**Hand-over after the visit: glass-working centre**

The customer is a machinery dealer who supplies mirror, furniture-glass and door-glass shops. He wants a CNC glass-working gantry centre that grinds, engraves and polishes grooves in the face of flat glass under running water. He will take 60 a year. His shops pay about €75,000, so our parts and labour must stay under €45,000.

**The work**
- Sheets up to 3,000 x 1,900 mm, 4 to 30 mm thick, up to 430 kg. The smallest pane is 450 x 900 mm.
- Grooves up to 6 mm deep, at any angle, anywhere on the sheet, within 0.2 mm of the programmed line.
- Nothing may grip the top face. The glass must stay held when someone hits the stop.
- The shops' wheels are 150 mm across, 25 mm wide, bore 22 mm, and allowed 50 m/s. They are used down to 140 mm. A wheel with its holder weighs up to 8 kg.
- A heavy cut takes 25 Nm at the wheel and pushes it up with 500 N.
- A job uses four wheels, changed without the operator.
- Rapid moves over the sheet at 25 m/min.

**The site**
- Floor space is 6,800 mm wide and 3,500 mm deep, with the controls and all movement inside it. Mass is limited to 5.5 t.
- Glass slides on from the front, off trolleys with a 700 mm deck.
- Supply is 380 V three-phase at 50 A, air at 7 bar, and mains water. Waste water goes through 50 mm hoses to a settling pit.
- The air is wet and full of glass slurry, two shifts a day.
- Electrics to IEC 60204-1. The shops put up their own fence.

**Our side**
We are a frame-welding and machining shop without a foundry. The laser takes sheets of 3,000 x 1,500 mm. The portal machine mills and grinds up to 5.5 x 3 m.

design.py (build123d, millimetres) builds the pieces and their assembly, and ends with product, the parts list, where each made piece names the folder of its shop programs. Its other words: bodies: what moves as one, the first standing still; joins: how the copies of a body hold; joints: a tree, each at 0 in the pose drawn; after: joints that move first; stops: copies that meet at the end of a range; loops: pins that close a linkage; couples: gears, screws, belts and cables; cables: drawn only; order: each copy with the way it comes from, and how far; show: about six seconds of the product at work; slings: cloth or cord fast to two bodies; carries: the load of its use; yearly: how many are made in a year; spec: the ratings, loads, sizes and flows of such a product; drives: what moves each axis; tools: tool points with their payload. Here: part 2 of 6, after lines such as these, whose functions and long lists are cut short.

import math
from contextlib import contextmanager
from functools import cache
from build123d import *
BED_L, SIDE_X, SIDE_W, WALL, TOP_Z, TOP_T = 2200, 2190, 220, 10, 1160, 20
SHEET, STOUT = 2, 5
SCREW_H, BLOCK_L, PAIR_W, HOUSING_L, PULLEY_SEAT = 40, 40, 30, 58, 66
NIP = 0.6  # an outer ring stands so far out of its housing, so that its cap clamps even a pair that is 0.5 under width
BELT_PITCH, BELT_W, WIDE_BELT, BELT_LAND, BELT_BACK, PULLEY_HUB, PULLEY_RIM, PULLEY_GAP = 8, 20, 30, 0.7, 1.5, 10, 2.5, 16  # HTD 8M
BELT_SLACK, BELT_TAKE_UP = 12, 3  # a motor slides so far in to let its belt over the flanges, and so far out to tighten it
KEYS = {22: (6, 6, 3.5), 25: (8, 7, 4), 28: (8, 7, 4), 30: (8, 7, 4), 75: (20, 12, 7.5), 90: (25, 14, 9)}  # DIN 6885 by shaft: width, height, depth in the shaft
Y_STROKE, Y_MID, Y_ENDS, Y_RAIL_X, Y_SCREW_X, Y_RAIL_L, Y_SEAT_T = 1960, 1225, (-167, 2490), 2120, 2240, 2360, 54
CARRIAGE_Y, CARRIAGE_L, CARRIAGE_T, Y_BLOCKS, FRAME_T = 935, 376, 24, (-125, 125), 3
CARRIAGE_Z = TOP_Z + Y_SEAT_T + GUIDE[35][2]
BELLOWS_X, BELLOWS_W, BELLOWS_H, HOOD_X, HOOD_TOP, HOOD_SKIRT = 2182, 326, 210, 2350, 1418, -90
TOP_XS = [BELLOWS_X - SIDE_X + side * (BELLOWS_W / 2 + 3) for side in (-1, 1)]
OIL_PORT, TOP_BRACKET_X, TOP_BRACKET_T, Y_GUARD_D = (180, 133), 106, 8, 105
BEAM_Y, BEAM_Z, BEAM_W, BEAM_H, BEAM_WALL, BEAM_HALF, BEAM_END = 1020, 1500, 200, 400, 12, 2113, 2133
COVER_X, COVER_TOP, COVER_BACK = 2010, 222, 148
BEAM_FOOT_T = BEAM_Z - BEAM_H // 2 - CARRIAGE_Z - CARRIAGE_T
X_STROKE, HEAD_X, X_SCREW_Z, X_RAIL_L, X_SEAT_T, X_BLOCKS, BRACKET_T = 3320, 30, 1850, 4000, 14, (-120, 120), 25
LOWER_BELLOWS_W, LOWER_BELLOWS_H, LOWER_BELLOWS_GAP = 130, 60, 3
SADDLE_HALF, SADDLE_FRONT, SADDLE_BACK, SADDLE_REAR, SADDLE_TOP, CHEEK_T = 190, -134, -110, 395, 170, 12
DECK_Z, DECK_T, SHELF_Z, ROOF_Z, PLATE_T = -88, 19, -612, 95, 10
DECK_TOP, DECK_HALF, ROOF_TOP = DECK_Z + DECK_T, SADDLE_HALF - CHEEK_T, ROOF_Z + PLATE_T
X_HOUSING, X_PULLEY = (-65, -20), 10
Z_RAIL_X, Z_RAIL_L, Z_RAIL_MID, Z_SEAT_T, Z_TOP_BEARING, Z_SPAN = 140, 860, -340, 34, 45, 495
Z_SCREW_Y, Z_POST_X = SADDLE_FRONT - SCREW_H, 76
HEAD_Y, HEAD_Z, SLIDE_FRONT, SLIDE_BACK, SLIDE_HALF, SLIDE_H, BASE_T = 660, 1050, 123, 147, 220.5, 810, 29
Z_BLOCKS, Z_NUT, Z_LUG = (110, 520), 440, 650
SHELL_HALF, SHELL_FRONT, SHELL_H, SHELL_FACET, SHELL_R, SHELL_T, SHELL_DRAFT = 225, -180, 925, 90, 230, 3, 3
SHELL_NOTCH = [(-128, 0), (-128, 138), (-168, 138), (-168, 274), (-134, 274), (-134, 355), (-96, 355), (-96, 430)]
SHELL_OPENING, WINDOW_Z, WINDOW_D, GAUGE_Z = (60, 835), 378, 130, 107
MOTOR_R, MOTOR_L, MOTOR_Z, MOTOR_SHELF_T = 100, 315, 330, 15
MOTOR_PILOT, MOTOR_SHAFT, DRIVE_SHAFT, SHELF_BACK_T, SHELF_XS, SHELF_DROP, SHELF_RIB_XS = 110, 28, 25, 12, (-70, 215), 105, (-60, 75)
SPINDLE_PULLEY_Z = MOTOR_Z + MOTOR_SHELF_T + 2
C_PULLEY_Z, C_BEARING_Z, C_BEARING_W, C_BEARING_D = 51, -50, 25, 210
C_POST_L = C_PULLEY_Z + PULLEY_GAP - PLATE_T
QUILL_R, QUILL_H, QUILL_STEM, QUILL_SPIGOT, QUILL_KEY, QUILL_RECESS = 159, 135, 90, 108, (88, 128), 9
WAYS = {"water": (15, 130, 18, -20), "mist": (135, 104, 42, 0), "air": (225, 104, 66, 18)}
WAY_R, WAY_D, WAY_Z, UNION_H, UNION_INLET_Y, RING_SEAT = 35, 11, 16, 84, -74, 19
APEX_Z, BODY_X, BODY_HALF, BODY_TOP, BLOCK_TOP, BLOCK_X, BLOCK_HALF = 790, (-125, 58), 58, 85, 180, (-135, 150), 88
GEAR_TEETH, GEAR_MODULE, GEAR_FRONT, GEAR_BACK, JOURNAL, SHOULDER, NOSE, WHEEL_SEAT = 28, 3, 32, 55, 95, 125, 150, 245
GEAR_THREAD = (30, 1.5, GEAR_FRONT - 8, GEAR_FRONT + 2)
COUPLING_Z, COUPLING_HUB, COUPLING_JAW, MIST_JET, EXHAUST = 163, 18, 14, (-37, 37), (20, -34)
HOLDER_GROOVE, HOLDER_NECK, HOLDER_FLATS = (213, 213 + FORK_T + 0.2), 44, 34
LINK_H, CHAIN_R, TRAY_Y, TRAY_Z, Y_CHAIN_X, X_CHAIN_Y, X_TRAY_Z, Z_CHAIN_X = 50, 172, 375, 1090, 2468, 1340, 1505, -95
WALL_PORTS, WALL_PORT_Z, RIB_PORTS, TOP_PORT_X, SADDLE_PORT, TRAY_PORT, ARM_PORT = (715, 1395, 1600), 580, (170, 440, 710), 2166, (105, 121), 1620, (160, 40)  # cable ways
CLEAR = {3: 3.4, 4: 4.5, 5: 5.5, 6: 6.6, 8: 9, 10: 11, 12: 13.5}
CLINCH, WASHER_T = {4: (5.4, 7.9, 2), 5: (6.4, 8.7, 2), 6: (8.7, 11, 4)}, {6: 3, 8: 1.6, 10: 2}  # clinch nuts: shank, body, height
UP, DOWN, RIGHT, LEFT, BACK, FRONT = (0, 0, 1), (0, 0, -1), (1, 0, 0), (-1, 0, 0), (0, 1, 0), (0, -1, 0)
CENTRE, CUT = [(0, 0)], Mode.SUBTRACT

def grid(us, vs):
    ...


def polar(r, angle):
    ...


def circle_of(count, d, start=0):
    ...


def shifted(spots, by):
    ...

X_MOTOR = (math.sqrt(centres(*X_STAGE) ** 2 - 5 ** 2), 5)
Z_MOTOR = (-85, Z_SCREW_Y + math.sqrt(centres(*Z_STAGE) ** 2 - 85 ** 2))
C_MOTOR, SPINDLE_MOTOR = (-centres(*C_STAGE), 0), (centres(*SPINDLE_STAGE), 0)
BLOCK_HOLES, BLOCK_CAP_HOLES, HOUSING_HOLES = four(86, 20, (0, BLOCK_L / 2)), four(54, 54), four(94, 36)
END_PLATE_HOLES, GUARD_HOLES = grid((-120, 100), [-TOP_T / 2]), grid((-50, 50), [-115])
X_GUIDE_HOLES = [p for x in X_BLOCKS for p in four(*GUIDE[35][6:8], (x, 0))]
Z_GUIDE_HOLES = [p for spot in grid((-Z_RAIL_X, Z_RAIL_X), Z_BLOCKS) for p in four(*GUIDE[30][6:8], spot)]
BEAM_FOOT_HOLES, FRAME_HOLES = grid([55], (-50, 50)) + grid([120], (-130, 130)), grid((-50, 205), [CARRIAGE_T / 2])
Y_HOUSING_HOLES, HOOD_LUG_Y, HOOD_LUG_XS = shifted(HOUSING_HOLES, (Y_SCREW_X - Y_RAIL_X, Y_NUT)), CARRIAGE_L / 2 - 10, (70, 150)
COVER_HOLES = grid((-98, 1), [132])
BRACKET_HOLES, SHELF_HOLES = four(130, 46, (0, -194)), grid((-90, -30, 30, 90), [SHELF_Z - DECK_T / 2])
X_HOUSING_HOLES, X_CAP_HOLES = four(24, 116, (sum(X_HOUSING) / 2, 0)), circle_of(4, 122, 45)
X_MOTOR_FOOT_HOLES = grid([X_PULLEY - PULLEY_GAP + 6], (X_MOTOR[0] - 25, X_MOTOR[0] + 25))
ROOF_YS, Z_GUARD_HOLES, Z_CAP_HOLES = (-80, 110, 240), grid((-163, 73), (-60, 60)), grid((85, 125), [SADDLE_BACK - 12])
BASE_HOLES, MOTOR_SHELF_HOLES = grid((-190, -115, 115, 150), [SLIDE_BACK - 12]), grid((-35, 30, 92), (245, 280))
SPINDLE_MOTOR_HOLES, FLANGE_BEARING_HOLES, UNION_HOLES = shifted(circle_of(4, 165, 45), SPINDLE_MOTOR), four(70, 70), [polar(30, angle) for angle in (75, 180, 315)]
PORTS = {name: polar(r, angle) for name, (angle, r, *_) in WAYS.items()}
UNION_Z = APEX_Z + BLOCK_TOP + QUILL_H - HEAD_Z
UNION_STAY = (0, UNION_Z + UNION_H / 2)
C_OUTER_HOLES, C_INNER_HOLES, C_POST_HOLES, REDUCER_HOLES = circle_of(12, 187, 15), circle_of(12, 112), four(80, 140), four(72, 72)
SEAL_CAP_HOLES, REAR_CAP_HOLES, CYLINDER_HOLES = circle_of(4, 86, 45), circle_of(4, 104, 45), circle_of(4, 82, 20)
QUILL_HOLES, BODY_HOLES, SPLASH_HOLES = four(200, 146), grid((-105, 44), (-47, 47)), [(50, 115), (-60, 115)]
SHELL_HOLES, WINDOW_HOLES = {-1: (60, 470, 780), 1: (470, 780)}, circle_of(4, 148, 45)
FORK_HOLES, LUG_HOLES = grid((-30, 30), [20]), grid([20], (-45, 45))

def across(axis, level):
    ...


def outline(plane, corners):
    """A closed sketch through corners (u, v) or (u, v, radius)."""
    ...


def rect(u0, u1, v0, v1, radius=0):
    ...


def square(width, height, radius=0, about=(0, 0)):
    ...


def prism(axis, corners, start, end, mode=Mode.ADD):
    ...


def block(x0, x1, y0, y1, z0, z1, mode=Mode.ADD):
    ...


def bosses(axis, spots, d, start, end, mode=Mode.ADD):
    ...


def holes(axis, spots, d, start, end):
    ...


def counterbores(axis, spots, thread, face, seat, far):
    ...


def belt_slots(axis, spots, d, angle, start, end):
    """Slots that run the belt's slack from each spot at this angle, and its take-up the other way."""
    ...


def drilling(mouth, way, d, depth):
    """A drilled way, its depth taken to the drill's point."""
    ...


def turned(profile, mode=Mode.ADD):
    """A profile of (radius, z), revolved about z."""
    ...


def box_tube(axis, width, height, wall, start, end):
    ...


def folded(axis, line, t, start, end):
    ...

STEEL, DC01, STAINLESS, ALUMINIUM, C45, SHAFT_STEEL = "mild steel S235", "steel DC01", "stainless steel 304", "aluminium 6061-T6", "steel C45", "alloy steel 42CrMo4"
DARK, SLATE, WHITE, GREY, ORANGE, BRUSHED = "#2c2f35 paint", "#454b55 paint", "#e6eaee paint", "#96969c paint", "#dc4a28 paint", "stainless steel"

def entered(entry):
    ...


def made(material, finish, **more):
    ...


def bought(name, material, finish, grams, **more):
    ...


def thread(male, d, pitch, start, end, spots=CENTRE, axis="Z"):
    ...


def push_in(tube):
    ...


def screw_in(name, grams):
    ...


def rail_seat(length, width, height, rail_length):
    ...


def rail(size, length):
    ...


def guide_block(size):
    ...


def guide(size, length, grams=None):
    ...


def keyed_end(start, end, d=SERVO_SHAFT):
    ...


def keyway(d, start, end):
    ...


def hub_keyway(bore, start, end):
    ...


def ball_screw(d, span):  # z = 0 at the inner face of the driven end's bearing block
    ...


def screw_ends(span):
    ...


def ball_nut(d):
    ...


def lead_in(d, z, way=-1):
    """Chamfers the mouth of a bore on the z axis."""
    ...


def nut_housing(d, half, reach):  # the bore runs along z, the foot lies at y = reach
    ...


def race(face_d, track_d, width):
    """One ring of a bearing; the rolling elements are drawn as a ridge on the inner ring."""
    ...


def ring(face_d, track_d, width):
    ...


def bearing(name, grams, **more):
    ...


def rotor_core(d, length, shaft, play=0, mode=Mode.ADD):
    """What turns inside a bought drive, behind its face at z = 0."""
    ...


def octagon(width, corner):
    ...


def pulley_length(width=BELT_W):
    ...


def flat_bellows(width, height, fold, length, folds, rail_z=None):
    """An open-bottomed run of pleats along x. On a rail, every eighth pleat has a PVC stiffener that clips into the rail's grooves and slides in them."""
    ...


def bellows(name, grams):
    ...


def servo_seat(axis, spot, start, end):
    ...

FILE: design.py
def carriage_frame():
    with BuildPart() as part:
        inner, seam, outer, top = COVER_X - Y_RAIL_X, BEAM_END - Y_RAIL_X, HOOD_X - Y_RAIL_X - SHEET, HOOD_TOP - CARRIAGE_Z
        under_hood = [(outer, HOOD_SKIRT), (outer, top - SHEET, 28), (seam, top - SHEET), (seam, top)]
        prism("Y", [(inner, HOOD_SKIRT), (-65, HOOD_SKIRT), (-65, 0), (-35, 0), (-35, 32, 4), (190, 32, 4), (190, HOOD_SKIRT), *under_hood, (inner, top)], -FRAME_T / 2, FRAME_T / 2)
        holes("Y", FRAME_HOLES, CLEAR[6], -FRAME_T, FRAME_T)
    return part.part


@made(DC01, WHITE)
def make_carriage_frame():
    with BuildPart() as part:
        add(carriage_frame())
        holes("Y", [OIL_PORT], 10, -FRAME_T, FRAME_T)
    return part.part


@made(DC01, WHITE)
def make_front_carriage_frame():
    with BuildPart() as part:
        add(carriage_frame())
        holes("Y", COVER_HOLES, CLEAR[5], -FRAME_T, FRAME_T)
    return part.part


@bought("membrane grommet for a 10 hole, for 4", "rubber EPDM", "white plastic", 1)
def make_oil_grommet():
    with BuildPart() as part:
        turned([(2, -3.5), (6, -3.5), (6, -FRAME_T / 2), (5, -FRAME_T / 2), (5, FRAME_T / 2), (6, FRAME_T / 2), (6, 3.5), (2, 3.5)])
    return part.part


@made(DC01, WHITE)
def make_carriage_hood():  # comes off on its own, and lays the beam foot's and the nut's screws open
    with BuildPart() as part:
        outer, top, half = HOOD_X - Y_RAIL_X, HOOD_TOP - CARRIAGE_Z, CARRIAGE_L / 2 + FRAME_T
        folded("Y", [(outer, HOOD_SKIRT), (outer, top, 28), (BEAM_END - Y_RAIL_X + 1, top)], SHEET, -half, half)
        holes("Z", grid(HOOD_LUG_XS, (-HOOD_LUG_Y, HOOD_LUG_Y)), CLEAR[5], top - SHEET, top)
    return part.part


@made(STEEL, WHITE)
def make_hood_lug():
    with BuildPart() as part:
        block(HOOD_LUG_XS[0] - 12, HOOD_LUG_XS[1] + 12, -10, 10, -STOUT, 0)
        holes("Z", grid(HOOD_LUG_XS, [0]), 5, -STOUT, 0)
    return part.part


@made(STEEL, WHITE)
def make_bellows_end_plate():
    with BuildPart() as part:
        prism("Y", rect(*TOP_XS, -TOP_T, BELLOWS_H + 5, 3), -STOUT / 2, STOUT / 2)
        holes("Y", END_PLATE_HOLES, CLEAR[6], -FRAME_T, FRAME_T)
    return part.part


@bellows("flat, 326 x 210, 40 folds, 80 closed, 2200 drawn out, front", 2500)
def make_y_front_bellows():
    return flat_bellows(BELLOWS_W, BELLOWS_H, 34, CARRIAGE_Y - CARRIAGE_L / 2 - FRAME_T - Y_ENDS[0], 40)


@bellows("flat, 326 x 210, 38 folds, 76 closed, 2100 drawn out, rear", 2500)
def make_y_rear_bellows():  # 82 are left for it when the buffer is squeezed flat
    return flat_bellows(BELLOWS_W, BELLOWS_H, 34, Y_ENDS[1] - CARRIAGE_Y - CARRIAGE_L / 2 - FRAME_T, 38)


# ---- Bridge
X_SCREW = "ball screw with driven nut 50 x 40, thread 4260 long, 52 kN"
COVER_FRONT, COVER_FOOT = CARRIAGE_Y - CARRIAGE_L / 2 - FRAME_T - BEAM_Y, HOOD_TOP - BEAM_Z
COVER_LINE = [(COVER_BACK, COVER_FOOT), (COVER_BACK, COVER_TOP, 3), (-135, COVER_TOP, 40), (COVER_FRONT, 95, 380), (COVER_FRONT, COVER_FOOT)]


@made(STEEL, WHITE)
def make_beam():
    with BuildPart() as part:
        box_tube("X", BEAM_W, BEAM_H, BEAM_WALL, -BEAM_HALF, BEAM_HALF)
        holes("Y", grid((-1700, 1700), [-120]), 10, 0, BEAM_W / 2)  # vents
    return part.part


@made(STEEL, WHITE)
def make_beam_end():
    with BuildPart() as part:
        prism("X", square(BEAM_W, BEAM_H, 2), 0, BEAM_END - BEAM_HALF)
        holes("X", shifted(BRACKET_HOLES, (0, X_SCREW_Z - BEAM_Z)), 12, 0, BEAM_END - BEAM_HALF)
    return part.part


@made(STEEL, WHITE)
def make_beam_foot():
    with BuildPart() as part:
        prism("Z", rect(-55, 140, -180, 180, 5), 0, BEAM_FOOT_T)
        holes("Z", BEAM_FOOT_HOLES, CLEAR[12], 0, BEAM_FOOT_T)
        holes("Z", Y_HOUSING_HOLES[:2], 16, 0, BEAM_FOOT_T)  # reach the nut housing's screws
    return part.part


@made(DC01, WHITE)
def make_end_cover_band():
    with BuildPart() as part:
        half = (BEAM_END - COVER_X) / 2 - SHEET
        folded("X", COVER_LINE, SHEET, -half, half)
    return part.part


@made(DC01, WHITE)
def make_end_cover_cheek():
    with BuildPart() as part:
        edge = [(*c[:2], c[2] + SHEET) if len(c) == 3 else c for c in COVER_LINE]
        gap, top = BEAM_W / 2 + 1, BEAM_H / 2
        prism("X", edge + [(-gap, COVER_FOOT), (-gap, top), (gap, top), (gap, COVER_FOOT)], -SHEET / 2, SHEET / 2)
    return part.part


@made(STEEL, WHITE)
def make_end_cover_tab():  # takes the screws that come through the front frame
    with BuildPart() as part:
        level = COVER_HOLES[0][1]
        prism("Y", rect(COVER_X - Y_RAIL_X + SHEET, BEAM_END - Y_RAIL_X - SHEET, level - 12, level + 50), -STOUT / 2, STOUT / 2)
        holes("Y", COVER_HOLES, 5, -STOUT / 2, STOUT / 2)
    return part.part


@made(STEEL, "ground steel")
def make_x_rail_seat():
    return rail_seat(X_RAIL_L + 10, 60, X_SEAT_T, X_RAIL_L)


@guide(35, X_RAIL_L, 23400)
def make_x_rail():
    return rail(35, X_RAIL_L)


@guide(35, X_RAIL_L)
def make_x_guide_block():
    return guide_block(35)


@made(STEEL, SLATE)
def make_screw_bracket():
    with BuildPart() as part:
        prism("X", [(-115, -235, 12), (115, -235, 12), (115, -120, 150), (0, 105, 46), (-115, -120, 150)], 0, BRACKET_T)
        holes("X", CENTRE, 30.6, 0, BRACKET_T)
        counterbores("X", BRACKET_HOLES, 12, BRACKET_T, 13, 0)
        holes("Z", [(BRACKET_T / 2, 0)], 6, 0, 60)  # a set screw keeps the ball screw from turning
    return part.part


@bought(X_SCREW, "bearing steel", "bright steel", 62000, threads=[t for end in (-1, 1) for t in thread(True, 30, 1.5, end * (BEAM_END + 20), end * (BEAM_END + 42))])
def make_x_ball_screw():
    with BuildPart() as part:
        bosses("Z", CENTRE, 50, 3 - BEAM_END, BEAM_END - 3)
        bosses("Z", CENTRE, 30, -BEAM_END - 42, BEAM_END + 42)
        for end in (-1, 1):  # flats for the set screws
            block(-15, 15, 13, 16, end * (BEAM_END + 6), end * (BEAM_END + 19), CUT)
    return part.part


@bought(X_SCREW, "bearing steel", "grey steel", 2600, threads=thread(True, 75, 2, -70, -50))
def make_x_ball_nut():
    with BuildPart() as part:
        turned([(25.03, -70), (37.5, -70), (37.5, X_HOUSING[1]), (42.5, X_HOUSING[1]), (42.5, X_PULLEY), (37.5, X_PULLEY), (37.5, 47), (25.03, 47)])
        block(36, 40, -3, 3, X_PULLEY + 2, 43)
    return part.part


@made(STEEL, GREY)
def make_bellows_collar():
    with BuildPart() as part:
        turned([(30, 0), (35, 0), (35, 30), (30, 30)])
    return part.part


@bought("worm-drive hose clip 60-80", "stainless steel", BRUSHED, 30)
def make_hose_clip():
    with BuildPart() as part:
        turned([(35, 0), (37.3, 0), (37.3, 12), (36.5, 12), (36.5, 1), (35, 1)])
        bosses("Y", [(42, 6)], 10, -12, 12)
    return part.part


def round_bellows(length):
    with BuildPart() as part:
        folds, cuff = 60, 32
        pleats = [(40 if k % 2 else 32, cuff + (length - 2 * cuff) * k / (2 * folds)) for k in range(2 * folds + 1)]
        line = [(36.5, 0), (36.5, cuff - 4), *pleats, (36.5, length - cuff + 4), (36.5, length)]
        turned(line + [(r - 1.5, z) for r, z in line[::-1]])
        for _, z in pleats[20:-1:20]:  # guide rings, which ride on the screw
            turned(rect(25.3, 42, z - 2.5, z + 2.5))
    return part.part


# With a buffer squeezed flat, 261 are left for a round bellows, 271 for an upper and 148 for a lower one. All are drawn with fewer folds
SCREW_BELLOWS = "round, 80 across, 165 folds 13 deep with five guide rings, 255 closed, 3650 drawn out"
UPPER_BELLOWS = "for rail 35, 110 x 52, 100 folds with stiffeners, 200 closed, 3650 drawn out"
LOWER_BELLOWS = "for rail 35 overhead, 130 x 60, 70 folds with clip-on stiffeners, 140 closed, 3500 drawn out"


def upper_bellows(length):
    return flat_bellows(110, 52, 22, length, 40, BEAM_H / 2 + X_SEAT_T - COVER_TOP - 1)


def lower_bellows(length):
    return flat_bellows(LOWER_BELLOWS_W, LOWER_BELLOWS_H, 30, length, 40, -LOWER_BELLOWS_GAP)


@bellows(SCREW_BELLOWS + ", left", 900)
def make_left_screw_bellows():
    return round_bellows(BEAM_END - SADDLE_HALF + HEAD_X - 10)


@bellows(SCREW_BELLOWS + ", right", 900)
def make_right_screw_bellows():
    return round_bellows(BEAM_END - SADDLE_HALF - HEAD_X - 10)


@bellows(UPPER_BELLOWS + ", left", 700)
def make_upper_left_bellows():
    return upper_bellows(BEAM_END - SADDLE_HALF + HEAD_X)


@bellows(UPPER_BELLOWS + ", right", 700)
def make_upper_right_bellows():
    return upper_bellows(BEAM_END - SADDLE_HALF - HEAD_X)


@bellows(LOWER_BELLOWS + ", left", 700)
def make_lower_left_bellows():
    return lower_bellows(COVER_X - SADDLE_HALF + HEAD_X)


@bellows(LOWER_BELLOWS + ", right", 700)
def make_lower_right_bellows():
    return lower_bellows(COVER_X - SADDLE_HALF - HEAD_X)


@made(STEEL, DARK)
def make_bellows_tab():
    with BuildPart() as part:
        prism("X", rect(-LOWER_BELLOWS_W / 2 - 3, LOWER_BELLOWS_W / 2 + 3, -LOWER_BELLOWS_H - 20, 0), 0, 8)
    return part.part


# ---- Saddle
@made(STEEL, SLATE)
def make_saddle_plate():
    with BuildPart() as part:
        prism("Y", [(-SADDLE_HALF, -780), (SADDLE_HALF, -780), (SADDLE_HALF, SADDLE_TOP), (55, SADDLE_TOP), (55, ROOF_TOP, 12), (-145, ROOF_TOP, 12), (-145, SADDLE_TOP), (-SADDLE_HALF, SADDLE_TOP)], SADDLE_FRONT, SADDLE_BACK)
        holes("Y", shifted(BLOCK_HOLES, (0, Z_TOP_BEARING)) + shifted(BLOCK_HOLES, (0, Z_TOP_BEARING - Z_SPAN - BLOCK_L)), 8, SADDLE_FRONT, SADDLE_BACK)
        holes("Y", SHELF_HOLES, CLEAR[10], SADDLE_FRONT, SADDLE_BACK)
        holes("Z", Z_CAP_HOLES, 6, SADDLE_TOP, SADDLE_TOP - 18)
        holes("Y", [SADDLE_PORT], 20, SADDLE_FRONT, SADDLE_BACK)
    return part.part


@made(STEEL, SLATE)
def make_saddle_deck():
    with BuildPart() as part:
        block(-DECK_HALF, DECK_HALF, SADDLE_BACK, SADDLE_REAR, DECK_Z, DECK_TOP)
        prism("Z", rect(X_PULLEY - 5, X_PULLEY + pulley_length() + 8, -70, 120, 10), DECK_Z, DECK_TOP, CUT)
        prism("Z", square(144, 144 + BELT_SLACK, 25, (Z_MOTOR[0], Z_MOTOR[1] - BELT_SLACK / 2)), DECK_Z, DECK_TOP, CUT)
        holes("Z", X_GUIDE_HOLES + X_HOUSING_HOLES, CLEAR[10], DECK_Z, DECK_TOP)
        belt_slots("Z", X_MOTOR_FOOT_HOLES, CLEAR[6], -90, DECK_Z, DECK_TOP)
    return part.part


@made(STEEL, SLATE)
def make_saddle_cheek():  # its skirt ends the rail's bellows, its lug meets the buffers
    with BuildPart() as part:
        skirt = [(-60, DECK_Z), (-60, -130), (-21, -130), (-21, -103), (21, -103), (21, -130), (60, -130), (60, DECK_Z)]
        prism("X", [(SADDLE_BACK, ROOF_Z), (SADDLE_BACK, DECK_Z), *skirt, (115, DECK_Z, 10), (115, -225, 6), (195, -225, 6), (230, DECK_Z, 10), (SADDLE_REAR, DECK_Z), (SADDLE_REAR, ROOF_Z)], -CHEEK_T / 2, CHEEK_T / 2)
        holes("X", CENTRE, 58, -CHEEK_T, CHEEK_T)
        holes("Z", grid([0], ROOF_YS), 6, ROOF_Z, ROOF_Z - 18)
    return part.part


@made(STEEL, SLATE)
def make_saddle_roof():
    with BuildPart() as part:
        prism("Z", rect(-SADDLE_HALF - 7, SADDLE_HALF + 7, SADDLE_BACK + BELT_SLACK + 3, SADDLE_REAR, 3), ROOF_Z, ROOF_TOP)
        servo_seat("Z", Z_MOTOR, ROOF_Z, ROOF_TOP)
        belt_slots("Z", grid((CHEEK_T / 2 - SADDLE_HALF, SADDLE_HALF - CHEEK_T / 2), ROOF_YS), 7.5, 90, ROOF_Z, ROOF_TOP)
        holes("Z", Z_GUARD_HOLES + shifted(LUG_HOLES, (30 - SADDLE_HALF, X_CHAIN_Y - BEAM_Y)), 6, ROOF_Z, ROOF_TOP)
    return part.part


@made(STEEL, SLATE)
def make_saddle_shelf():  # carries the lower guide blocks
    with BuildPart() as part:
        block(-DECK_HALF, DECK_HALF, SADDLE_BACK, 60, SHELF_Z - DECK_T, SHELF_Z)
        holes("Z", X_GUIDE_HOLES, CLEAR[10], SHELF_Z - DECK_T, SHELF_Z)
        holes("Y", SHELF_HOLES, 10, SADDLE_BACK, SADDLE_BACK + 25)
    return part.part


@made(STEEL, SLATE)
def make_shelf_gusset():
    with BuildPart() as part:
        half = LOWER_BELLOWS_W / 2 + 3
        prism("X", [(SADDLE_BACK, 0), (SADDLE_BACK, -130), (-100, -130), (-50, -35, 30), (half, -25), (half, 45), (21, 45), (21, 15), (-21, 15), (-21, 45), (-half, 45), (-half, 0)], -CHEEK_T / 2, CHEEK_T / 2)
    return part.part


@made(C45, "blackened steel")
def make_x_nut_housing():  # the bore runs along z
    with BuildPart() as part:
        block(-70, 70, DECK_TOP, 68, X_HOUSING[0], X_HOUSING[1] - NIP)
        holes("Z", CENTRE, 97, *X_HOUSING)
        holes("Z", CENTRE, 105, X_HOUSING[1] - 32, X_HOUSING[1])  # H7, for a 71915 pair
        lead_in(105, X_HOUSING[1] - NIP)
        holes("Z", X_CAP_HOLES, 5, X_HOUSING[1], X_HOUSING[1] - 15)
        holes("Y", [(y, x) for x, y in X_HOUSING_HOLES], 10, DECK_TOP, DECK_TOP + 24)
    return part.part


@made(STEEL, "blackened steel")
def make_x_bearing_cap():
    with BuildPart() as part:
        turned([(48.5, 0), (68, 0), (68, 6), (48.5, 6)])
        holes("Z", X_CAP_HOLES, CLEAR[5], 0, 6)
    return part.part


@bearing("angular contact ball bearing pair 71915 DB, 75 x 105 x 32", 400)
def make_x_bearing_outer():
    return ring(105, 88, 32)


@bearing("angular contact ball bearing pair 71915 DB, 75 x 105 x 32", 320)
def make_x_bearing_inner():
    return ring(75, 88, 32)


@made(STEEL, SLATE)
def make_x_motor_plate():
    with BuildPart() as part:
        foot = DECK_TOP - X_MOTOR[1]
        prism("X", rect(-72, 72, foot, 72, 3), 0, 12)
        servo_seat("X", (0, 0), 0, 12)
        holes("Z", shifted(X_MOTOR_FOOT_HOLES, (PULLEY_GAP - X_PULLEY, -X_MOTOR[0])), 6, foot, foot + 16)
    return part.part


@made(DC01, SLATE)
def make_z_belt_guard():
    with BuildPart() as part:
        folded("Y", [(-174, 0), (-142, 0), (-142, 62), (52, 62), (52, 0), (84, 0)], FRAME_T, SADDLE_BACK + 2, 205)
        holes("Z", Z_GUARD_HOLES, CLEAR[6], 0, FRAME_T)
    return part.part


@made(STAINLESS, BRUSHED)
def make_z_pulley_cap():
    with BuildPart() as part:
        folded("X", [(-208, -35), (-208, 0), (SADDLE_BACK, 0)], SHEET, -45, 140)
        holes("Z", Z_CAP_HOLES, CLEAR[6], 0, SHEET)
    return part.part


@made(DC01, "black paint")
def make_z_chain_bracket():
    with BuildPart() as part:
        folded("Z", [(-66, -55), (-66, 0), (66, 0), (66, -55)], 4, 0, 115)
        holes("Y", [(v, 40 - u) for u, v in LUG_HOLES], CLINCH[6][0], 0, 4)
        prism("Y", rect(-37, 37, -10, 36, 5), 0, 4, CUT)  # passes the cables
    return part.part


# ---- Z axis and head
Z_SCREW = "ball screw and nut 32 x 10, thread 495 long, 47.1 kN"
SPINDLE = "fan-cooled permanent magnet spindle motor IP55, flange 200, 380 V 13 kW, 25 Nm, 6000 rpm at most, with encoder and thermistor"
C_DRIVE = "AC servo motor 400 V 750 W, 2.4 Nm, 3000 rpm, absolute encoder, with planetary gearbox 25:1"
UNION = "rotary union with a through bore of 34, three passages for water and air, 10 bar, with face seals and push-in inlets"
FLANGE_BEARING = "four-bolt flange unit with a self-aligning sealed ball bearing, bore 25 with set screw, 7000 rpm"
COUPLING = "backlash-free jaw coupling, size 24 short, 55 x 50, 60 Nm, bores 25 with keyways"


@made(STEEL, "ground steel")
def make_z_rail_seat():
    return rail_seat(Z_RAIL_L, 40, Z_SEAT_T, Z_RAIL_L)


@guide(30, Z_RAIL_L, 3850)
def make_z_rail():
    return rail(30, Z_RAIL_L)


@guide(30, Z_RAIL_L)
def make_z_guide_block():
    return guide_block(30)


@bought(Z_SCREW, "bearing steel", "bright steel", 3500, threads=screw_ends(Z_SPAN))
def make_z_ball_screw():
    return ball_screw(32, Z_SPAN)


@bought(Z_SCREW, "bearing steel", "grey steel", 935)
def make_z_ball_nut():
    return ball_nut(32)


@made(C45, "blackened steel")
def make_z_nut_housing():
    return nut_housing(32, 90, BEAM_Y + Z_SCREW_Y - HEAD_Y - SLIDE_BACK)


@made(STEEL, DARK)
def make_slide_plate():
    with BuildPart() as part:
        block(-SLIDE_HALF, SLIDE_HALF, SLIDE_FRONT, SLIDE_BACK, 0, SLIDE_H)
        prism("Y", rect(-90, 90, 480, 600, 30), SLIDE_FRONT, SLIDE_BACK, CUT)  # reaches the nut's screws and the upper bearing
        holes("Y", Z_GUIDE_HOLES + shifted(HOUSING_HOLES, (0, Z_NUT)), CLEAR[8], SLIDE_FRONT, SLIDE_BACK)
        holes("Y", MOTOR_SHELF_HOLES, 10, SLIDE_FRONT, SLIDE_BACK)
        holes("Y", [UNION_STAY], 8, SLIDE_FRONT, SLIDE_BACK)
        holes("Z", BASE_HOLES, 10, 0, 25)
        prism("Y", rect(Z_CHAIN_X - 70, Z_CHAIN_X + 70, Z_LUG + 50, SLIDE_H + 20, 10), SLIDE_FRONT, SLIDE_BACK, CUT)  # clears the chain
        holes("Y", [(Z_CHAIN_X + v, Z_LUG + 20 - u) for u, v in LUG_HOLES], 6, SLIDE_FRONT, SLIDE_BACK)
        for side, heights in SHELL_HOLES.items():
            holes("X", grid([SLIDE_FRONT + 10], heights), 5, side * SLIDE_HALF, side * (SLIDE_HALF - 16))
    return part.part


@made(ALUMINIUM, "black anodised aluminium")
def make_head_base():
    with BuildPart() as part:
        seat = C_BEARING_Z + C_BEARING_W
        prism("Z", [(-SHELL_HALF, -128, 8), (165, -128, 40), (165, SLIDE_BACK), (-SHELL_HALF, SLIDE_BACK)], -BASE_T, 0)
        holes("Z", CENTRE, C_BEARING_D + 0.15, -BASE_T, seat)  # centres the C bearing
        holes("Z", CENTRE, 156, -BASE_T, seat + 2)  # clears its inner ring
        holes("Z", CENTRE, 110, -BASE_T, seat + 14)  # H8, for the lip seal
        holes("Z", CENTRE, 98, -BASE_T, 0)
        holes("Z", C_OUTER_HOLES + shifted(C_POST_HOLES, C_MOTOR), 8, -BASE_T, 0)
        counterbores("Z", BASE_HOLES, 10, -BASE_T, -13, 0)
    return part.part


@made(STEEL, "black paint")
def make_motor_shelf():
    with BuildPart() as part:
        top, tip, back = MOTOR_Z + MOTOR_SHELF_T, SPINDLE_MOTOR[0] + MOTOR_R, SLIDE_FRONT - SHELF_BACK_T
        prism("Z", [(SHELF_XS[0], -MOTOR_R, 10), (tip, -MOTOR_R, 85), (tip, back, 85), (SHELF_XS[0], back)], MOTOR_Z, top)
        holes("Z", CENTRE, 50, MOTOR_Z, top)
        holes("Z", FLANGE_BEARING_HOLES, 10, MOTOR_Z, top)
        belt_slots("Z", [SPINDLE_MOTOR], MOTOR_PILOT + 0.5, 180, MOTOR_Z, top)
        belt_slots("Z", SPINDLE_MOTOR_HOLES, CLEAR[10], 180, MOTOR_Z, top)
    return part.part


@made(STEEL, "black paint")
def make_motor_shelf_back():
    with BuildPart() as part:
        prism("Y", rect(*SHELF_XS, MOTOR_Z - SHELF_DROP, MOTOR_Z + MOTOR_SHELF_T + 8, 3), SLIDE_FRONT - SHELF_BACK_T, SLIDE_FRONT)
        holes("Y", MOTOR_SHELF_HOLES, CLEAR[10], SLIDE_FRONT - SHELF_BACK_T, SLIDE_FRONT)
    return part.part


@made(STEEL, "black paint")
def make_motor_shelf_rib():
    with BuildPart() as part:
        back = SLIDE_FRONT - SHELF_BACK_T
        prism("X", [(back, 0), (back, 5 - SHELF_DROP), (back - 12, 5 - SHELF_DROP), (-90, -12), (-90, 0)], -PLATE_T / 2, PLATE_T / 2)
    return part.part


MOTOR_FLANGE_HOLES, TERMINAL_BOX = shifted(SPINDLE_MOTOR_HOLES, (-SPINDLE_MOTOR[0], 0)), (-60, 40, -185, -62)


@bought(SPINDLE, "aluminium", "#1d2126 paint", 24000, threads=thread(False, 10, 1.5, 0, -20, MOTOR_FLANGE_HOLES))
def make_spindle_housing():  # z = 0 at its flange's face
    with BuildPart() as part:
        cowl = 78 - MOTOR_L
        turned([(0, -MOTOR_L), (97, -MOTOR_L, 18), (97, cowl), (92, cowl), (92, -28), (MOTOR_R, -22), (MOTOR_R, 0), (MOTOR_PILOT / 2, 0), (MOTOR_PILOT / 2, 4), (0, 4)])
        with BuildSketch(Plane.XY.offset(cowl + 6)):  # cooling ribs
            with PolarLocations(94, 30, 6):
                Rectangle(10, 4)
        extrude(amount=-cowl - 38)
        for r in range(20, 71, 12):  # the cowl's air intake
            turned(rect(r, r + 6, -MOTOR_L, 6 - MOTOR_L), CUT)
        left, right, low, high = TERMINAL_BOX
        prism("Y", rect(left + 2, right - 2, low + 2, high - 2, 8), -128, -60)
        prism("Y", rect(*TERMINAL_BOX, 10), -140, -128)  # its lid, with four screws
        bosses("Y", grid((left + 10, right - 10), (low + 10, high - 10)), 8, -143, -140)
        holes("Z", MOTOR_FLANGE_HOLES, 10, -20, 0)
        rotor_core(76, 220, 30, 0.04, CUT)
    return part.part


@bought(SPINDLE, "steel", "bright steel", 8000)
def make_spindle_rotor():
    with BuildPart() as part:
        rotor_core(76, 220, 30)
        bosses("Z", CENTRE, 30, 0, SPINDLE_PULLEY_Z - MOTOR_Z)
        keyed_end(SPINDLE_PULLEY_Z - MOTOR_Z, 60, MOTOR_SHAFT)
    return part.part


@bought(FLANGE_BEARING, "cast iron", "#3d5a80 paint", 800)
def make_flange_bearing_outer():
    with BuildPart() as part:
        prism("Z", square(95, 95, 12), 0, 13)
        holes("Z", CENTRE, 68, 0, 13)
        race(68, 36, 27)
        holes("Z", FLANGE_BEARING_HOLES, 11.5, 0, 13)
    return part.part


@bearing(FLANGE_BEARING, 200, threads=thread(False, 6, 1, DRIVE_SHAFT / 2, 22, [(0, 33)], "Y"))
def make_flange_bearing_inner():
    with BuildPart() as part:
        race(DRIVE_SHAFT, 36, 27)
        turned([(DRIVE_SHAFT / 2, 27), (18, 27), (18, 28), (22, 28), (22, 38), (DRIVE_SHAFT / 2, 38)])
        holes("Y", [(0, 33)], 6, 0, 22)
    return part.part


DRIVE_SHAFT_Z = APEX_Z + COUPLING_Z + 2 - HEAD_Z
DRIVE_SHAFT_L = SPINDLE_PULLEY_Z + pulley_length(WIDE_BELT) - DRIVE_SHAFT_Z
DRIVE_SHAFT_KEYS = (13, DRIVE_SHAFT_L - 17)


@made("hardened shaft steel", "ground steel")
def make_drive_shaft():  # runs down through the quill, in the flange bearing above and a floating bearing below
    with BuildPart() as part:
        bosses("Z", CENTRE, DRIVE_SHAFT, 0, DRIVE_SHAFT_L)  # ground bar, h6
        for z in DRIVE_SHAFT_KEYS:
            keyway(DRIVE_SHAFT, z - 9, z + 9)
    return part.part


def jaws(start, mode=Mode.ADD):
    """Four claws about the z axis, the first at this angle."""
    for angle in range(start, 360, 90):
        prism("Z", [polar(r, angle + side) for r, side in ((19, -12), (29, -12), (29, 12), (19, 12))], -COUPLING_JAW / 2, COUPLING_JAW / 2 - 1, mode)


@bought(COUPLING, "aluminium", "aluminium", 100, threads=thread(False, 6, 1, DRIVE_SHAFT / 2, 27, [(0, -(COUPLING_JAW + COUPLING_HUB) / 2)], "Y"))
def make_coupling_hub():  # z = 0 in the coupling's middle
    with BuildPart() as part:
        back = -COUPLING_JAW / 2 - COUPLING_HUB
        turned(rect(DRIVE_SHAFT / 2, 27.5, back, -COUPLING_JAW / 2))
        jaws(45)
        bosses("Z", CENTRE, 55, back, -back, Mode.INTERSECT)
        hub_keyway(DRIVE_SHAFT, back, -COUPLING_JAW / 2)
        holes("Y", [(0, back + COUPLING_HUB / 2)], 6, 0, 28)
    return part.part


@bought(COUPLING, "TPU", "red plastic", 15)
def make_coupling_spider():
    with BuildPart() as part:
        turned(rect(16, 27, 1 - COUPLING_JAW / 2, COUPLING_JAW / 2 - 1))
        for start in (0, 45):
            jaws(start, CUT)
    return part.part


@bearing("bolted crossed roller bearing 90 x 210 x 25, static 76.8 kN", 3041)
def make_c_bearing_outer():
    with BuildPart() as part:
        race(C_BEARING_D, 147.5, C_BEARING_W)
        counterbores("Z", C_OUTER_HOLES, 8, 0, 8.6, C_BEARING_W)
    return part.part


@bearing("bolted crossed roller bearing 90 x 210 x 25, static 76.8 kN", 1859, threads=thread(False, 8, 1.25, 0, 25, C_INNER_HOLES))
def make_c_bearing_inner():
    with BuildPart() as part:
        race(QUILL_STEM, 147.5, C_BEARING_W)
        holes("Z", C_INNER_HOLES, 8, 0, C_BEARING_W)
    return part.part


def lip_seal(bore, outside, width):
    with BuildPart() as part:
        turned([(outside / 2, 0), (outside / 2, width), (outside / 2 - 2, width), (outside / 2 - 2, 2), (bore / 2 + 3, 2), (bore / 2 + 2, width - 2), (bore / 2, width - 2), (bore / 2, width - 3), (bore / 2 + 1.5, 0)])
    return part.part


@bought("rotary shaft seal 90 x 110 x 12, type A, nbr", "rubber NBR", "black rubber", 55)
def make_quill_seal():
    return lip_seal(90, 110, 12)


@bought("rotary shaft seal 50 x 72 x 8, type A, fkm", "rubber FKM", "black rubber", 28)
def make_shaft_seal():
    return lip_seal(50, 72, 8)


QUILL_BORE = [(17, QUILL_H), (17, QUILL_RECESS + 13), (21, QUILL_RECESS + 13), (21, QUILL_RECESS + 12), (23.49, QUILL_RECESS + 12), (23.49, QUILL_RECESS + 0.5), (24, QUILL_RECESS), (28.5, QUILL_RECESS), (28.5, -4)]
QUILL_LINE = [*QUILL_BORE, (QUILL_SPIGOT / 2 - 1, -4), (QUILL_SPIGOT / 2 - 0.07, -3), (QUILL_SPIGOT / 2 - 0.07, 0), (QUILL_R - 1, 0), (QUILL_R, 1), (QUILL_R, 25), (QUILL_R - 1, 26),
              (66, 26), (66, 30), (QUILL_STEM / 2, 30), (QUILL_STEM / 2, QUILL_H - 1), (QUILL_STEM / 2 - 0.5, QUILL_H)]
# Each way runs down the stem, out along the flange between the bearing's screws, and down to its port: mouth, direction, diameter, depth
QUILL_DRILLINGS = [row for angle, r, *_ in WAYS.values() for row in (((*polar(WAY_R, angle), QUILL_H), DOWN, WAY_D, QUILL_H - WAY_Z + 5), ((*polar(r, angle), 0), UP, WAY_D, WAY_Z + 3))]
QUILL_CROSS_DRILLINGS = [((*polar(QUILL_R, angle), WAY_Z), (*polar(-1, angle), 0), 10.5, QUILL_R - WAY_R + 1) for angle, *_ in WAYS.values()]
PLUG_DEEP = 11


@made(C45, "nickel", threads=[{"male": False, "d": 12, "pitch": 1.5, "from": list(mouth), "to": list(Vector(mouth) + Vector(way) * PLUG_DEEP)} for mouth, way, *_ in QUILL_CROSS_DRILLINGS])
def make_quill():  # z = 0 on the angle head, which its spigot centres within the 0.1 that the coupling takes
    with BuildPart() as part:
        turned(QUILL_LINE)
        counterbores("Z", C_INNER_HOLES, 8, -4, 15, 30)
        holes("Z", QUILL_HOLES, 10, 0, 26)
        holes("Z", UNION_HOLES, 8, QUILL_H - 22, QUILL_H)
        for row in QUILL_DRILLINGS + QUILL_CROSS_DRILLINGS:
            drilling(*row)
        for mouth, way, *_ in QUILL_CROSS_DRILLINGS:
            drilling(mouth, way, 12, PLUG_DEEP + 3.6)
        with BuildSketch(across("Y", KEYS[QUILL_STEM][2] - QUILL_STEM / 2)):  # keyway
            with Locations((0, sum(QUILL_KEY) / 2)):
                SlotOverall(QUILL_KEY[1] - QUILL_KEY[0], KEYS[QUILL_STEM][0], rotation=90)
        extrude(amount=KEYS[QUILL_STEM][2], mode=CUT)
    return part.part


@bought("screw plug DIN 906 M12x1.5 with thread sealant", "stainless steel", BRUSHED, 6, threads=thread(True, 12, 1.5, 0, 10))
def make_way_plug():
    with BuildPart() as part:
        bosses("Z", CENTRE, 12, 0, 10)
        prism("Z", circle_of(6, 6.9), 5, 10, CUT)
    return part.part


@bought(UNION, "stainless steel", BRUSHED, 3100)
def make_union_rotor():  # z = 0 on the quill
    with BuildPart() as part:
        turned([(17, 0), (46, 0), (46, 4), (44, 4), (44, UNION_H - 4), (46, UNION_H - 4), (46, UNION_H), (17, UNION_H)])
        holes("Z", UNION_HOLES, CLEAR[8], 0, UNION_H)
        for angle, _, level, _ in WAYS.values():
            drilling((*polar(WAY_R, angle), 0), UP, WAY_D, level + 9)
            drilling((*polar(45, angle), level), (*polar(-1, angle), 0), 9.5, 12)
    return part.part


@bought(UNION, "aluminium", "aluminium", 1100)
def make_union_housing():  # its fork stands loosely about a post on the slide
    with BuildPart() as part:
        low, high = 4.05, UNION_H - 4.05
        prism("Z", rect(-34, 30, UNION_INLET_Y - 14, -30, 4), low, high)
        for side in (-1, 1):
            block(side * 9.55, side * 18, 45, 90, UNION_H / 2 - 8, UNION_H / 2 + 8)
        bosses("Z", CENTRE, 112, low, high)
        holes("Z", CENTRE, 88.06, low, high)
        for _, _, level, x in WAYS.values():
            turned(rect(40, 50, level - 6, level + 6), CUT)
            holes("Z", [(x, UNION_INLET_Y)], WAY_D, level - 6, high)
            holes("Y", [(x, level)], 9.5, UNION_INLET_Y, -38)
        holes("Y", [(WAYS["mist"][3], GAUGE_Z - UNION_Z)], 4, UNION_INLET_Y - 14, UNION_INLET_Y)  # to the gauge
    return part.part


@bought(C_DRIVE, "aluminium", "aluminium", 6000, threads=thread(False, 6, 1, 0, -10, REDUCER_HOLES))
def make_c_gear_motor():  # z = 0 at the gearbox's face
    with BuildPart() as part:
        prism("Z", square(90, 90, 5), -10, 0)
        bosses("Z", CENTRE, 80, -95, 4)
        prism("Z", octagon(90, 8), -140, -95)
        prism("Z", octagon(80, 10), -280, -140)
        bosses("Z", CENTRE, 66, -350, -280)  # encoder
        bosses("Y", grid((-15, 15), [-175]), 20, 0, 62)  # power and feedback sockets
        holes("Z", REDUCER_HOLES, 6, -10, 0)
        rotor_core(50, 260, 25, 0.04, CUT)
    return part.part


@bought(C_DRIVE, "steel", "bright steel", 1200)
def make_c_output_shaft():
    with BuildPart() as part:
        rotor_core(50, 260, 25)
        bosses("Z", CENTRE, 25, 0, PULLEY_GAP)
        keyed_end(PULLEY_GAP, 53)
    return part.part


@made(STEEL, DARK)
def make_c_motor_plate():
    with BuildPart() as part:
        prism("Z", square(118, 168, 10, (-5, 0)), -PLATE_T, 0)
        holes("Z", CENTRE, 80.5, -PLATE_T, 0)
        holes("Z", REDUCER_HOLES, CLEAR[6], -PLATE_T, 0)
        belt_slots("Z", C_POST_HOLES, CLEAR[8], 180, -PLATE_T, 0)
    return part.part

@made(C45, "blackened steel")
def make_c_motor_post():  # a fifth one keeps the union's housing from turning
    with BuildPart() as part:
        turned(rect(4.5, 9.5, 0, C_POST_L))
    return part.part


def shell_section(inset, x, low):
    """The head cover's side view at x, inset from its front and top."""
    top = SHELL_H - inset
    rise = math.tan(math.radians(SHELL_DRAFT))
    front, back = SHELL_FRONT + inset, SLIDE_BACK + 20
    return outline(across("X", x), [(front, low), (back, low), (back, top + (back - SHELL_OPENING[0]) * rise), (front, top + (front - SHELL_OPENING[0]) * rise, SHELL_R - inset)])


def shell_body(wall, low, beyond=0):  # the head cover's outer form, or with a wall its inner one
    with BuildPart() as part:
        flat, lean = SHELL_HALF - SHELL_FACET - 8 - wall * math.tan(math.pi / 8), math.tan(math.radians(SHELL_DRAFT))
        loft([shell_section(wall + grow, x, low) for grow, x in ((110, -flat - 110), (0, -flat), (0, flat), (110, flat + 110))], ruled=True)
        back, front = SHELL_HALF - wall + beyond * lean, SHELL_HALF - wall - 400 * lean
        prism("Z", [(-front, SLIDE_BACK - 400), (front, SLIDE_BACK - 400), (back, SLIDE_BACK + beyond), (-back, SLIDE_BACK + beyond)], low, SHELL_H + 20, Mode.INTERSECT)
        fillet([e for e in part.edges() if (e @ 0.5).Z > low + 1 and (e @ 0.5).Y < SLIDE_BACK + beyond - 1 and e.bounding_box().size.X < 30], 20 - wall)
    return part.part


@made("ABS", "#e6eaee plastic")
def make_head_cover():
    with BuildPart() as part:
        add(shell_body(0, 2))
        add(shell_body(SHELL_T, 0), mode=CUT)
        notch = [*((y, z, 10 * (k in (2, 3, 5, 7))) for k, (y, z) in enumerate(SHELL_NOTCH)), (200, SHELL_NOTCH[-1][1]), (200, 0)]
        side = Plane(Rot(0, 0, SHELL_DRAFT) * across("X", 100).location)
        extrude(outline(side, notch), amount=200, dir=side.z_dir, mode=CUT)
        prism("X", [SHELL_OPENING, (200, SHELL_OPENING[1]), (200, 1000), (SHELL_OPENING[0], 1000)], -300, 300, CUT)
        holes("Y", [(0, WINDOW_Z)], WINDOW_D, SHELL_FRONT, SHELL_FRONT + 10)
        holes("Y", shifted(WINDOW_HOLES, (0, WINDOW_Z)), CLEAR[4], SHELL_FRONT, SHELL_FRONT + 10)
        holes("Y", [(0, GAUGE_Z)], 22.5, SHELL_FRONT, SHELL_FRONT + 10)
        for side, heights in SHELL_HOLES.items():
            holes("X", grid([SLIDE_FRONT + 10], heights), CLEAR[5], side * 200, side * 240)
    return part.part


@made(ALUMINIUM, "black anodised aluminium")
def make_window_bezel():
    with BuildPart() as part:
        turned(rect(WINDOW_D / 2 + 2, 83, 0, 6))
        holes("Z", WINDOW_HOLES, 4, 0, 6)
    return part.part


@made("acrylic", "#7d8286 plastic")
def make_window():
    with BuildPart() as part:
        bosses("Z", CENTRE, 164, 0, 3)
        holes("Z", WINDOW_HOLES, 5, 0, 3)
    return part.part


def panel_part(name, finish, grams, material="PA6"):
    return bought(name, material, finish, grams, threads=thread(True, 22, 1.5, 0, -16))


def panel_mounted(front, depth=45):  # a part with this profile before the panel and an M22 barrel through it
    with BuildPart() as part:
        turned([(0, -depth), (9, -depth), (9, -16), (11, -16), (11, 0), *front])
    return part.part


@bought("panel nut M22x1.5", "brass", "nickel", 8, threads=thread(False, 22, 1.5, 0, 5))
def make_panel_nut():
    with BuildPart() as part:
        prism("Z", circle_of(6, 31), 0, 5)
        holes("Z", CENTRE, 22, 0, 5)
    return part.part


@panel_part("pressure gauge 80, back entry, 0 to 10 bar", "chrome", 220, "stainless steel")
def make_air_gauge():
    return panel_mounted([(41, 0), (41, 12, 3), (35, 12), (35, 8), (4, 8), (4, 10), (0, 10)], 30)


# ---- Angle head. A jet of oil mist oils and cools the gears' mesh, and its air leaves through an oil trap and keeps the water out.
# The bearings are sealed and greased for life, and the caps are bedded in flange sealant.
GEARS = "ground spiral bevel gear, module 3, 28 teeth, for 1:1, bore 30 with keyway, hardened"


@made(ALUMINIUM, "#a39a8c anodised aluminium")
def make_head_block():
    with BuildPart() as part:
        block(*BLOCK_X, -BLOCK_HALF, BLOCK_HALF, BODY_TOP, BLOCK_TOP)
        holes("Z", CENTRE, QUILL_SPIGOT, SHOULDER - NIP, BLOCK_TOP)
        holes("Z", CENTRE, 68, JOURNAL, SHOULDER)  # H7, for a 7008 pair
        holes("Z", CENTRE, 60, BODY_TOP, JOURNAL)  # H7, for the centring ring
        holes("Z", SEAL_CAP_HOLES, 5, SHOULDER, SHOULDER - 15)
        counterbores("Z", BODY_HOLES, 8, BLOCK_TOP, BODY_TOP + 65, BODY_TOP)
        counterbores("Z", QUILL_HOLES, 10, BODY_TOP, BLOCK_TOP - 62, BLOCK_TOP)
        holes("Y", SPLASH_HOLES, 12, -BLOCK_HALF, 26 - BLOCK_HALF)
        for name, port in PORTS.items():
            holes("Z", [port], 16 if name == "water" else 12, BODY_TOP, BODY_TOP + 24)
            holes("Z", [port], 13 if name == "water" else 8.5, BODY_TOP, BLOCK_TOP)
            holes("Z", [port], RING_SEAT, BLOCK_TOP - 1.5, BLOCK_TOP)
    return part.part


@made(ALUMINIUM, "#a39a8c anodised aluminium")
def make_gear_body():
    with BuildPart() as part:
        block(BODY_X[0] + NIP, BODY_X[1], -BODY_HALF, BODY_HALF, -BODY_HALF, BODY_TOP)
        holes("X", CENTRE, 92, -58, BODY_X[1])
        holes("X", CENTRE, 60, -JOURNAL, -58)
        holes("X", CENTRE, 68, -SHOULDER, -JOURNAL)  # H7, for a 7008 pair
        holes("Z", CENTRE, 90, 0, BODY_TOP)
        holes("Z", CENTRE, 94, BODY_TOP - 6, BODY_TOP)  # H7, for the centring ring
        holes("Y", [MIST_JET], 12, 0, BODY_HALF)
        holes("Y", [EXHAUST], 12, -BODY_HALF, 0)
        holes("Z", BODY_HOLES, 8, BODY_TOP, BODY_TOP - 22)
        holes("X", SEAL_CAP_HOLES, 5, BODY_X[0], BODY_X[0] + 15)
        holes("X", REAR_CAP_HOLES, 5, BODY_X[1], BODY_X[1] - 15)
    return part.part


@made(C45, "blackened steel")
def make_centring_ring():  # puts the head block's bore over the gear body's, and so sets the gears' mesh
    with BuildPart() as part:
        turned([(26, -6), (46.5, -6), (46.99, -5.5), (46.99, -0.1), (29.99, -0.1), (29.99, 7.5), (29.5, 8), (26, 8)])
    return part.part


SEAT_R, TAIL_R, TRACK_R, DOG_H, DOG_HALF = 20.004, 12.504, 25, 8, 7.95  # bearing seats k5
ISO30 = [(15.875, 0), (8.82, 48.4)]  # taper 7:24
SHAFT_END = [(14, GEAR_FRONT - 8), (15, GEAR_FRONT - 7), (15, GEAR_BACK + 1), (19.5, GEAR_BACK + 1), (SEAT_R, GEAR_BACK + 2), (SEAT_R, SHOULDER), (TRACK_R, SHOULDER)]
STUB = (COUPLING_Z - COUPLING_JAW / 2 - COUPLING_HUB, COUPLING_Z - 2)
INPUT_LINE = [(0, GEAR_FRONT - 8), *SHAFT_END, (TRACK_R, STUB[0]), (DRIVE_SHAFT / 2, STUB[0]), (DRIVE_SHAFT / 2, STUB[1] - 1), (DRIVE_SHAFT / 2 - 1, STUB[1]), (0, STUB[1])]
SOCKET = [(ISO30[0][0], NOSE), (9, NOSE - (ISO30[0][0] - 9) * 48 / 7)]
WHEEL_LINE = [(9, -BODY_X[1]), (12, -BODY_X[1]), (TAIL_R, 0.5 - BODY_X[1]), (TAIL_R, GEAR_FRONT - 8), *SHAFT_END, (TRACK_R, NOSE + DOG_H), (16.6, NOSE + DOG_H), (16.6, NOSE), *SOCKET]
GEAR_KEY, STUB_KEY, GRIPPER_CHAMBER = (GEAR_FRONT + 3, GEAR_BACK - 2), (STUB[0] + 1, STUB[0] + 19), (23, 88, 100)


@made(SHAFT_STEEL, "nickel", threads=thread(True, *GEAR_THREAD))
def make_input_shaft():  # ends in a stub for the coupling
    with BuildPart() as part:
        turned(INPUT_LINE)
        keyway(30, *GEAR_KEY)
        keyway(DRIVE_SHAFT, *STUB_KEY)
    return part.part


@made(SHAFT_STEEL, "nickel", threads=thread(True, *GEAR_THREAD))
def make_wheel_shaft():  # hollow, with an ISO 30 taper and its two drive dogs
    with BuildPart() as part:
        turned(WHEEL_LINE)
        holes("Z", CENTRE, *GRIPPER_CHAMBER)  # the gripper's fingers open in it when the drawbar is pushed
        keyway(30, *GEAR_KEY)
        for side in (-1, 1):
            block(-26, 26, side * DOG_HALF, side * 26, NOSE, NOSE + DOG_H, CUT)
    return part.part


@made(C45, "blackened steel")
def make_gear_spacer():
    with BuildPart() as part:
        turned(rect(20.1, 24.5, GEAR_BACK, JOURNAL))
    return part.part


@bought(GEARS, "case-hardening steel 16MnCr5", "grey steel", 520)
def make_bevel_gear():  # the cone's apex is the origin; a left-hand and a right-hand gear, both drawn with straight teeth
    with BuildPart() as part:
        cone = GEAR_TEETH * GEAR_MODULE / math.sqrt(2)
        flank = [(-4.2, 3.05), (-1.5, 2.7), (0, 2.25), (1.5, 1.7), (3, 1)]  # height over the pitch cone, half thickness
        heel = [Vector((cone + h) / math.sqrt(2), w, (cone - h) / math.sqrt(2)) for h, w in flank + [(h, -w) for h, w in flank[::-1]]]
        turned([(15, GEAR_FRONT), (27.8, GEAR_FRONT), (39.8, 45.2), (34, 51), (27, 51), (27, GEAR_BACK), (15, GEAR_BACK)])
        with PolarLocations(0, GEAR_TEETH, 90 / GEAR_TEETH):
            add(Solid.make_loft([Wire.make_polygon([p * share for p in heel]) for share in (0.75, 1)], ruled=True))
        hub_keyway(30, GEAR_FRONT, GEAR_BACK)
    return part.part


@bearing("sealed angular contact ball bearing pair 7008 DB, 40 x 68 x 30", 220)
def make_shaft_bearing_outer():
    return ring(68, 52, PAIR_W)


@bearing("sealed angular contact ball bearing pair 7008 DB, 40 x 68 x 30", 160)
def make_shaft_bearing_inner():
    return ring(40, 52, PAIR_W)


@bearing("deep groove ball bearing 6005-2RS, 25 x 47 x 12", 50)
def make_tail_bearing_outer():
    return ring(47, 33, 12)


@bearing("deep groove ball bearing 6005-2RS, 25 x 47 x 12", 30)
def make_tail_bearing_inner():
    return ring(25, 33, 12)


@made(ALUMINIUM, "aluminium")
def make_seal_cap():
    with BuildPart() as part:
        turned([(30, 0), (49.5, 0), (49.5, 11), (48.5, 12), (36.5, 12), (36, 11.5), (36, 4), (30, 4)])
        holes("Z", SEAL_CAP_HOLES, CLEAR[5], 0, 12)
    return part.part


@made(ALUMINIUM, "aluminium")
def make_rear_cap():  # z = 0 on the gear body
    with BuildPart() as part:
        turned([(24, -12), (45.5, -12), (45.94, -11.5), (45.94, 0), (57.5, 0), (57.5, 12), (47, 12), (47, 36), (19, 36), (19, 0.5), (23.51, 0.5), (23.51, -11.5)])
        holes("Z", REAR_CAP_HOLES, CLEAR[5], 0, 12)
        holes("Z", CYLINDER_HOLES, 5, 36, 18)
    return part.part


@bought("ISO 30 clamping set: pull stud DIN 69872, gripper, hollow drawbar and disc spring pack, 3 kN, opens in 4.5", "steel", "blackened steel", 330, threads=thread(True, 12, 1.75, NOSE - ISO30[1][1], NOSE - 30))
def make_drawbar():
    with BuildPart() as part:
        fingers, collar = GRIPPER_CHAMBER[1] - 1, NOSE - ISO30[1][1]
        stud = [(4.5, fingers), (4.5, collar - 5), (8.5, collar - 5), (8.5, collar), (6, collar), (6, NOSE - 30), (1.5, NOSE - 30)]
        turned([(1.5, -93), (15, -93), (15, -BODY_X[1] - 3), (12, -BODY_X[1] - 3), (12, -BODY_X[1]), (8.9, -BODY_X[1]), (8.9, fingers), *stud])
    return part.part


@bought("tool release air cylinder, tandem 70 x 6, spring return, 5 kN at 7 bar", "aluminium", "aluminium", 800)
def make_release_cylinder():  # at the end of its stroke it blows the taper clean through the drawbar
    with BuildPart() as part:
        turned([(0, 0), (47, 0), (47, 48, 1), (0, 48)])
        holes("Z", CYLINDER_HOLES, CLEAR[5], 0, 48)
    return part.part


@bought("ISO 30 wheel holder, stainless, arbor 22, changer groove with two flats", "stainless steel", BRUSHED, 1400, threads=thread(False, 12, 1.75, NOSE - 48.4, NOSE - 26) + thread(True, 20, 1.5, WHEEL_SEAT + 23, WHEEL_SEAT + 40))
def make_wheel_holder():
    with BuildPart() as part:
        near, far = HOLDER_GROOVE
        groove = [(24, near - 8), (30, near - 8), (30, near), (HOLDER_NECK / 2, near), (HOLDER_NECK / 2, far), (30, far)]  # a fork of the rack fills it
        turned([(0, NOSE - ISO30[1][1]), *((r, NOSE - z) for r, z in ISO30[::-1]), (ISO30[0][0], NOSE + 2), (24, NOSE + 2), *groove, (30, WHEEL_SEAT), (11, WHEEL_SEAT), (11, WHEEL_SEAT + 23), (10, WHEEL_SEAT + 23), (10, WHEEL_SEAT + 40), (0, WHEEL_SEAT + 40)])
        holes("Z", CENTRE, 12, NOSE - 50, NOSE - 26)
        for side in (-1, 1):  # drive slots with a lead-in, and the flats by which the fork keeps their angle
            flank = [(8.05, NOSE + DOG_H + 2), (8.05, NOSE + 3.5), (9.55, NOSE + 2), (9.55, NOSE)]
            prism("X", flank + [(-y, z) for y, z in flank[::-1]], side * 14, side * 30, CUT)
            block(-30, 30, side * HOLDER_FLATS / 2, side * 30, near, far, CUT)
    return part.part


@bought("diamond V-groove wheel 150 x 25, bore 22, 50 m/s", "steel", "#d9d4cc paint", 2900)
def make_diamond_wheel():
    with BuildPart() as part:
        turned([(11.02, 0), (67, 0), (75, 12.5), (67, 25), (11.02, 25)])
    return part.part


@bought("wheel flange nut M20x1.5", "stainless steel", BRUSHED, 130, threads=thread(False, 20, 1.5, 0, 14))
def make_wheel_nut():
    with BuildPart() as part:
        bosses("Z", CENTRE, 60, 0, 4)
        prism("Z", circle_of(6, 34.6), 4, 14)
        holes("Z", CENTRE, 20, 0, 14)
    return part.part


@made(STAINLESS, BRUSHED)
def make_splash_guard():
    with BuildPart() as part:
        prism("Y", [(BLOCK_X[0], 160), (BLOCK_X[0], -46, 4), (25, -46), (25, -BODY_HALF, 4), (BLOCK_X[1], -BODY_HALF, 4), (BLOCK_X[1], 160)], -FRAME_T, 0)
        holes("Y", SPLASH_HOLES, CLEAR[12], -FRAME_T, 0)
        holes("Y", [(-58, 20)], 24, -FRAME_T, 0)
    return part.part


@bought("twin jointed coolant hose 1/2 inch with nozzles, M16 stem", "acetal (POM)", "#2a3f9c plastic", 150, threads=thread(True, 16, 2, 0, 16))
def make_coolant_nozzle():
    with BuildPart() as part:
        bosses("Z", CENTRE, 16, -8, 16)
        prism("Z", circle_of(6, 27), -32, 0)
        for line in ([(0, 14, -25), (22, 73, -42), (0, 63, -80), (-120, 47, -116), (-330, 51, -123), (-372, 43, -128)],
                     [(14, 0, -22), (46, 67, -14), (14, 99, -30), (-120, 73, -84), (-372, 57, -95)]):
            corners = [Vector(p) for p in line]
            counts = [round((b - a).length / 16) for a, b in zip(corners, corners[1:])]
            with Locations(corners[-1], *(a + (b - a) * (k / n) for a, b, n in zip(corners, corners[1:], counts) for k in range(n))):
                Sphere(10)
    return part.part


@entered({"bought": "ORING 15x2"})
def make_water_ring():  # one at each port, squeezed by a quarter between head block and quill
    with BuildPart() as part:
        Torus(8.5, 1)
    return part.part


@screw_in("oil mist nozzle M12 with sealing ring, push-in inlet for 6 mm tube", 36)
def make_mist_nozzle():
    with BuildPart() as part:
        add(push_in(6))
        turned(rect(1, 3, -28, -10))
    return part.part


@screw_in("exhaust filter M12 with oil trap and non-return valve", 45)
def make_oil_trap():
    with BuildPart() as part:
        turned([(4, -10), (6, -10), (6, 0), (11, 0), (11, 26, 3), (0, 26), (0, 20), (4, 20)])
    return part.part
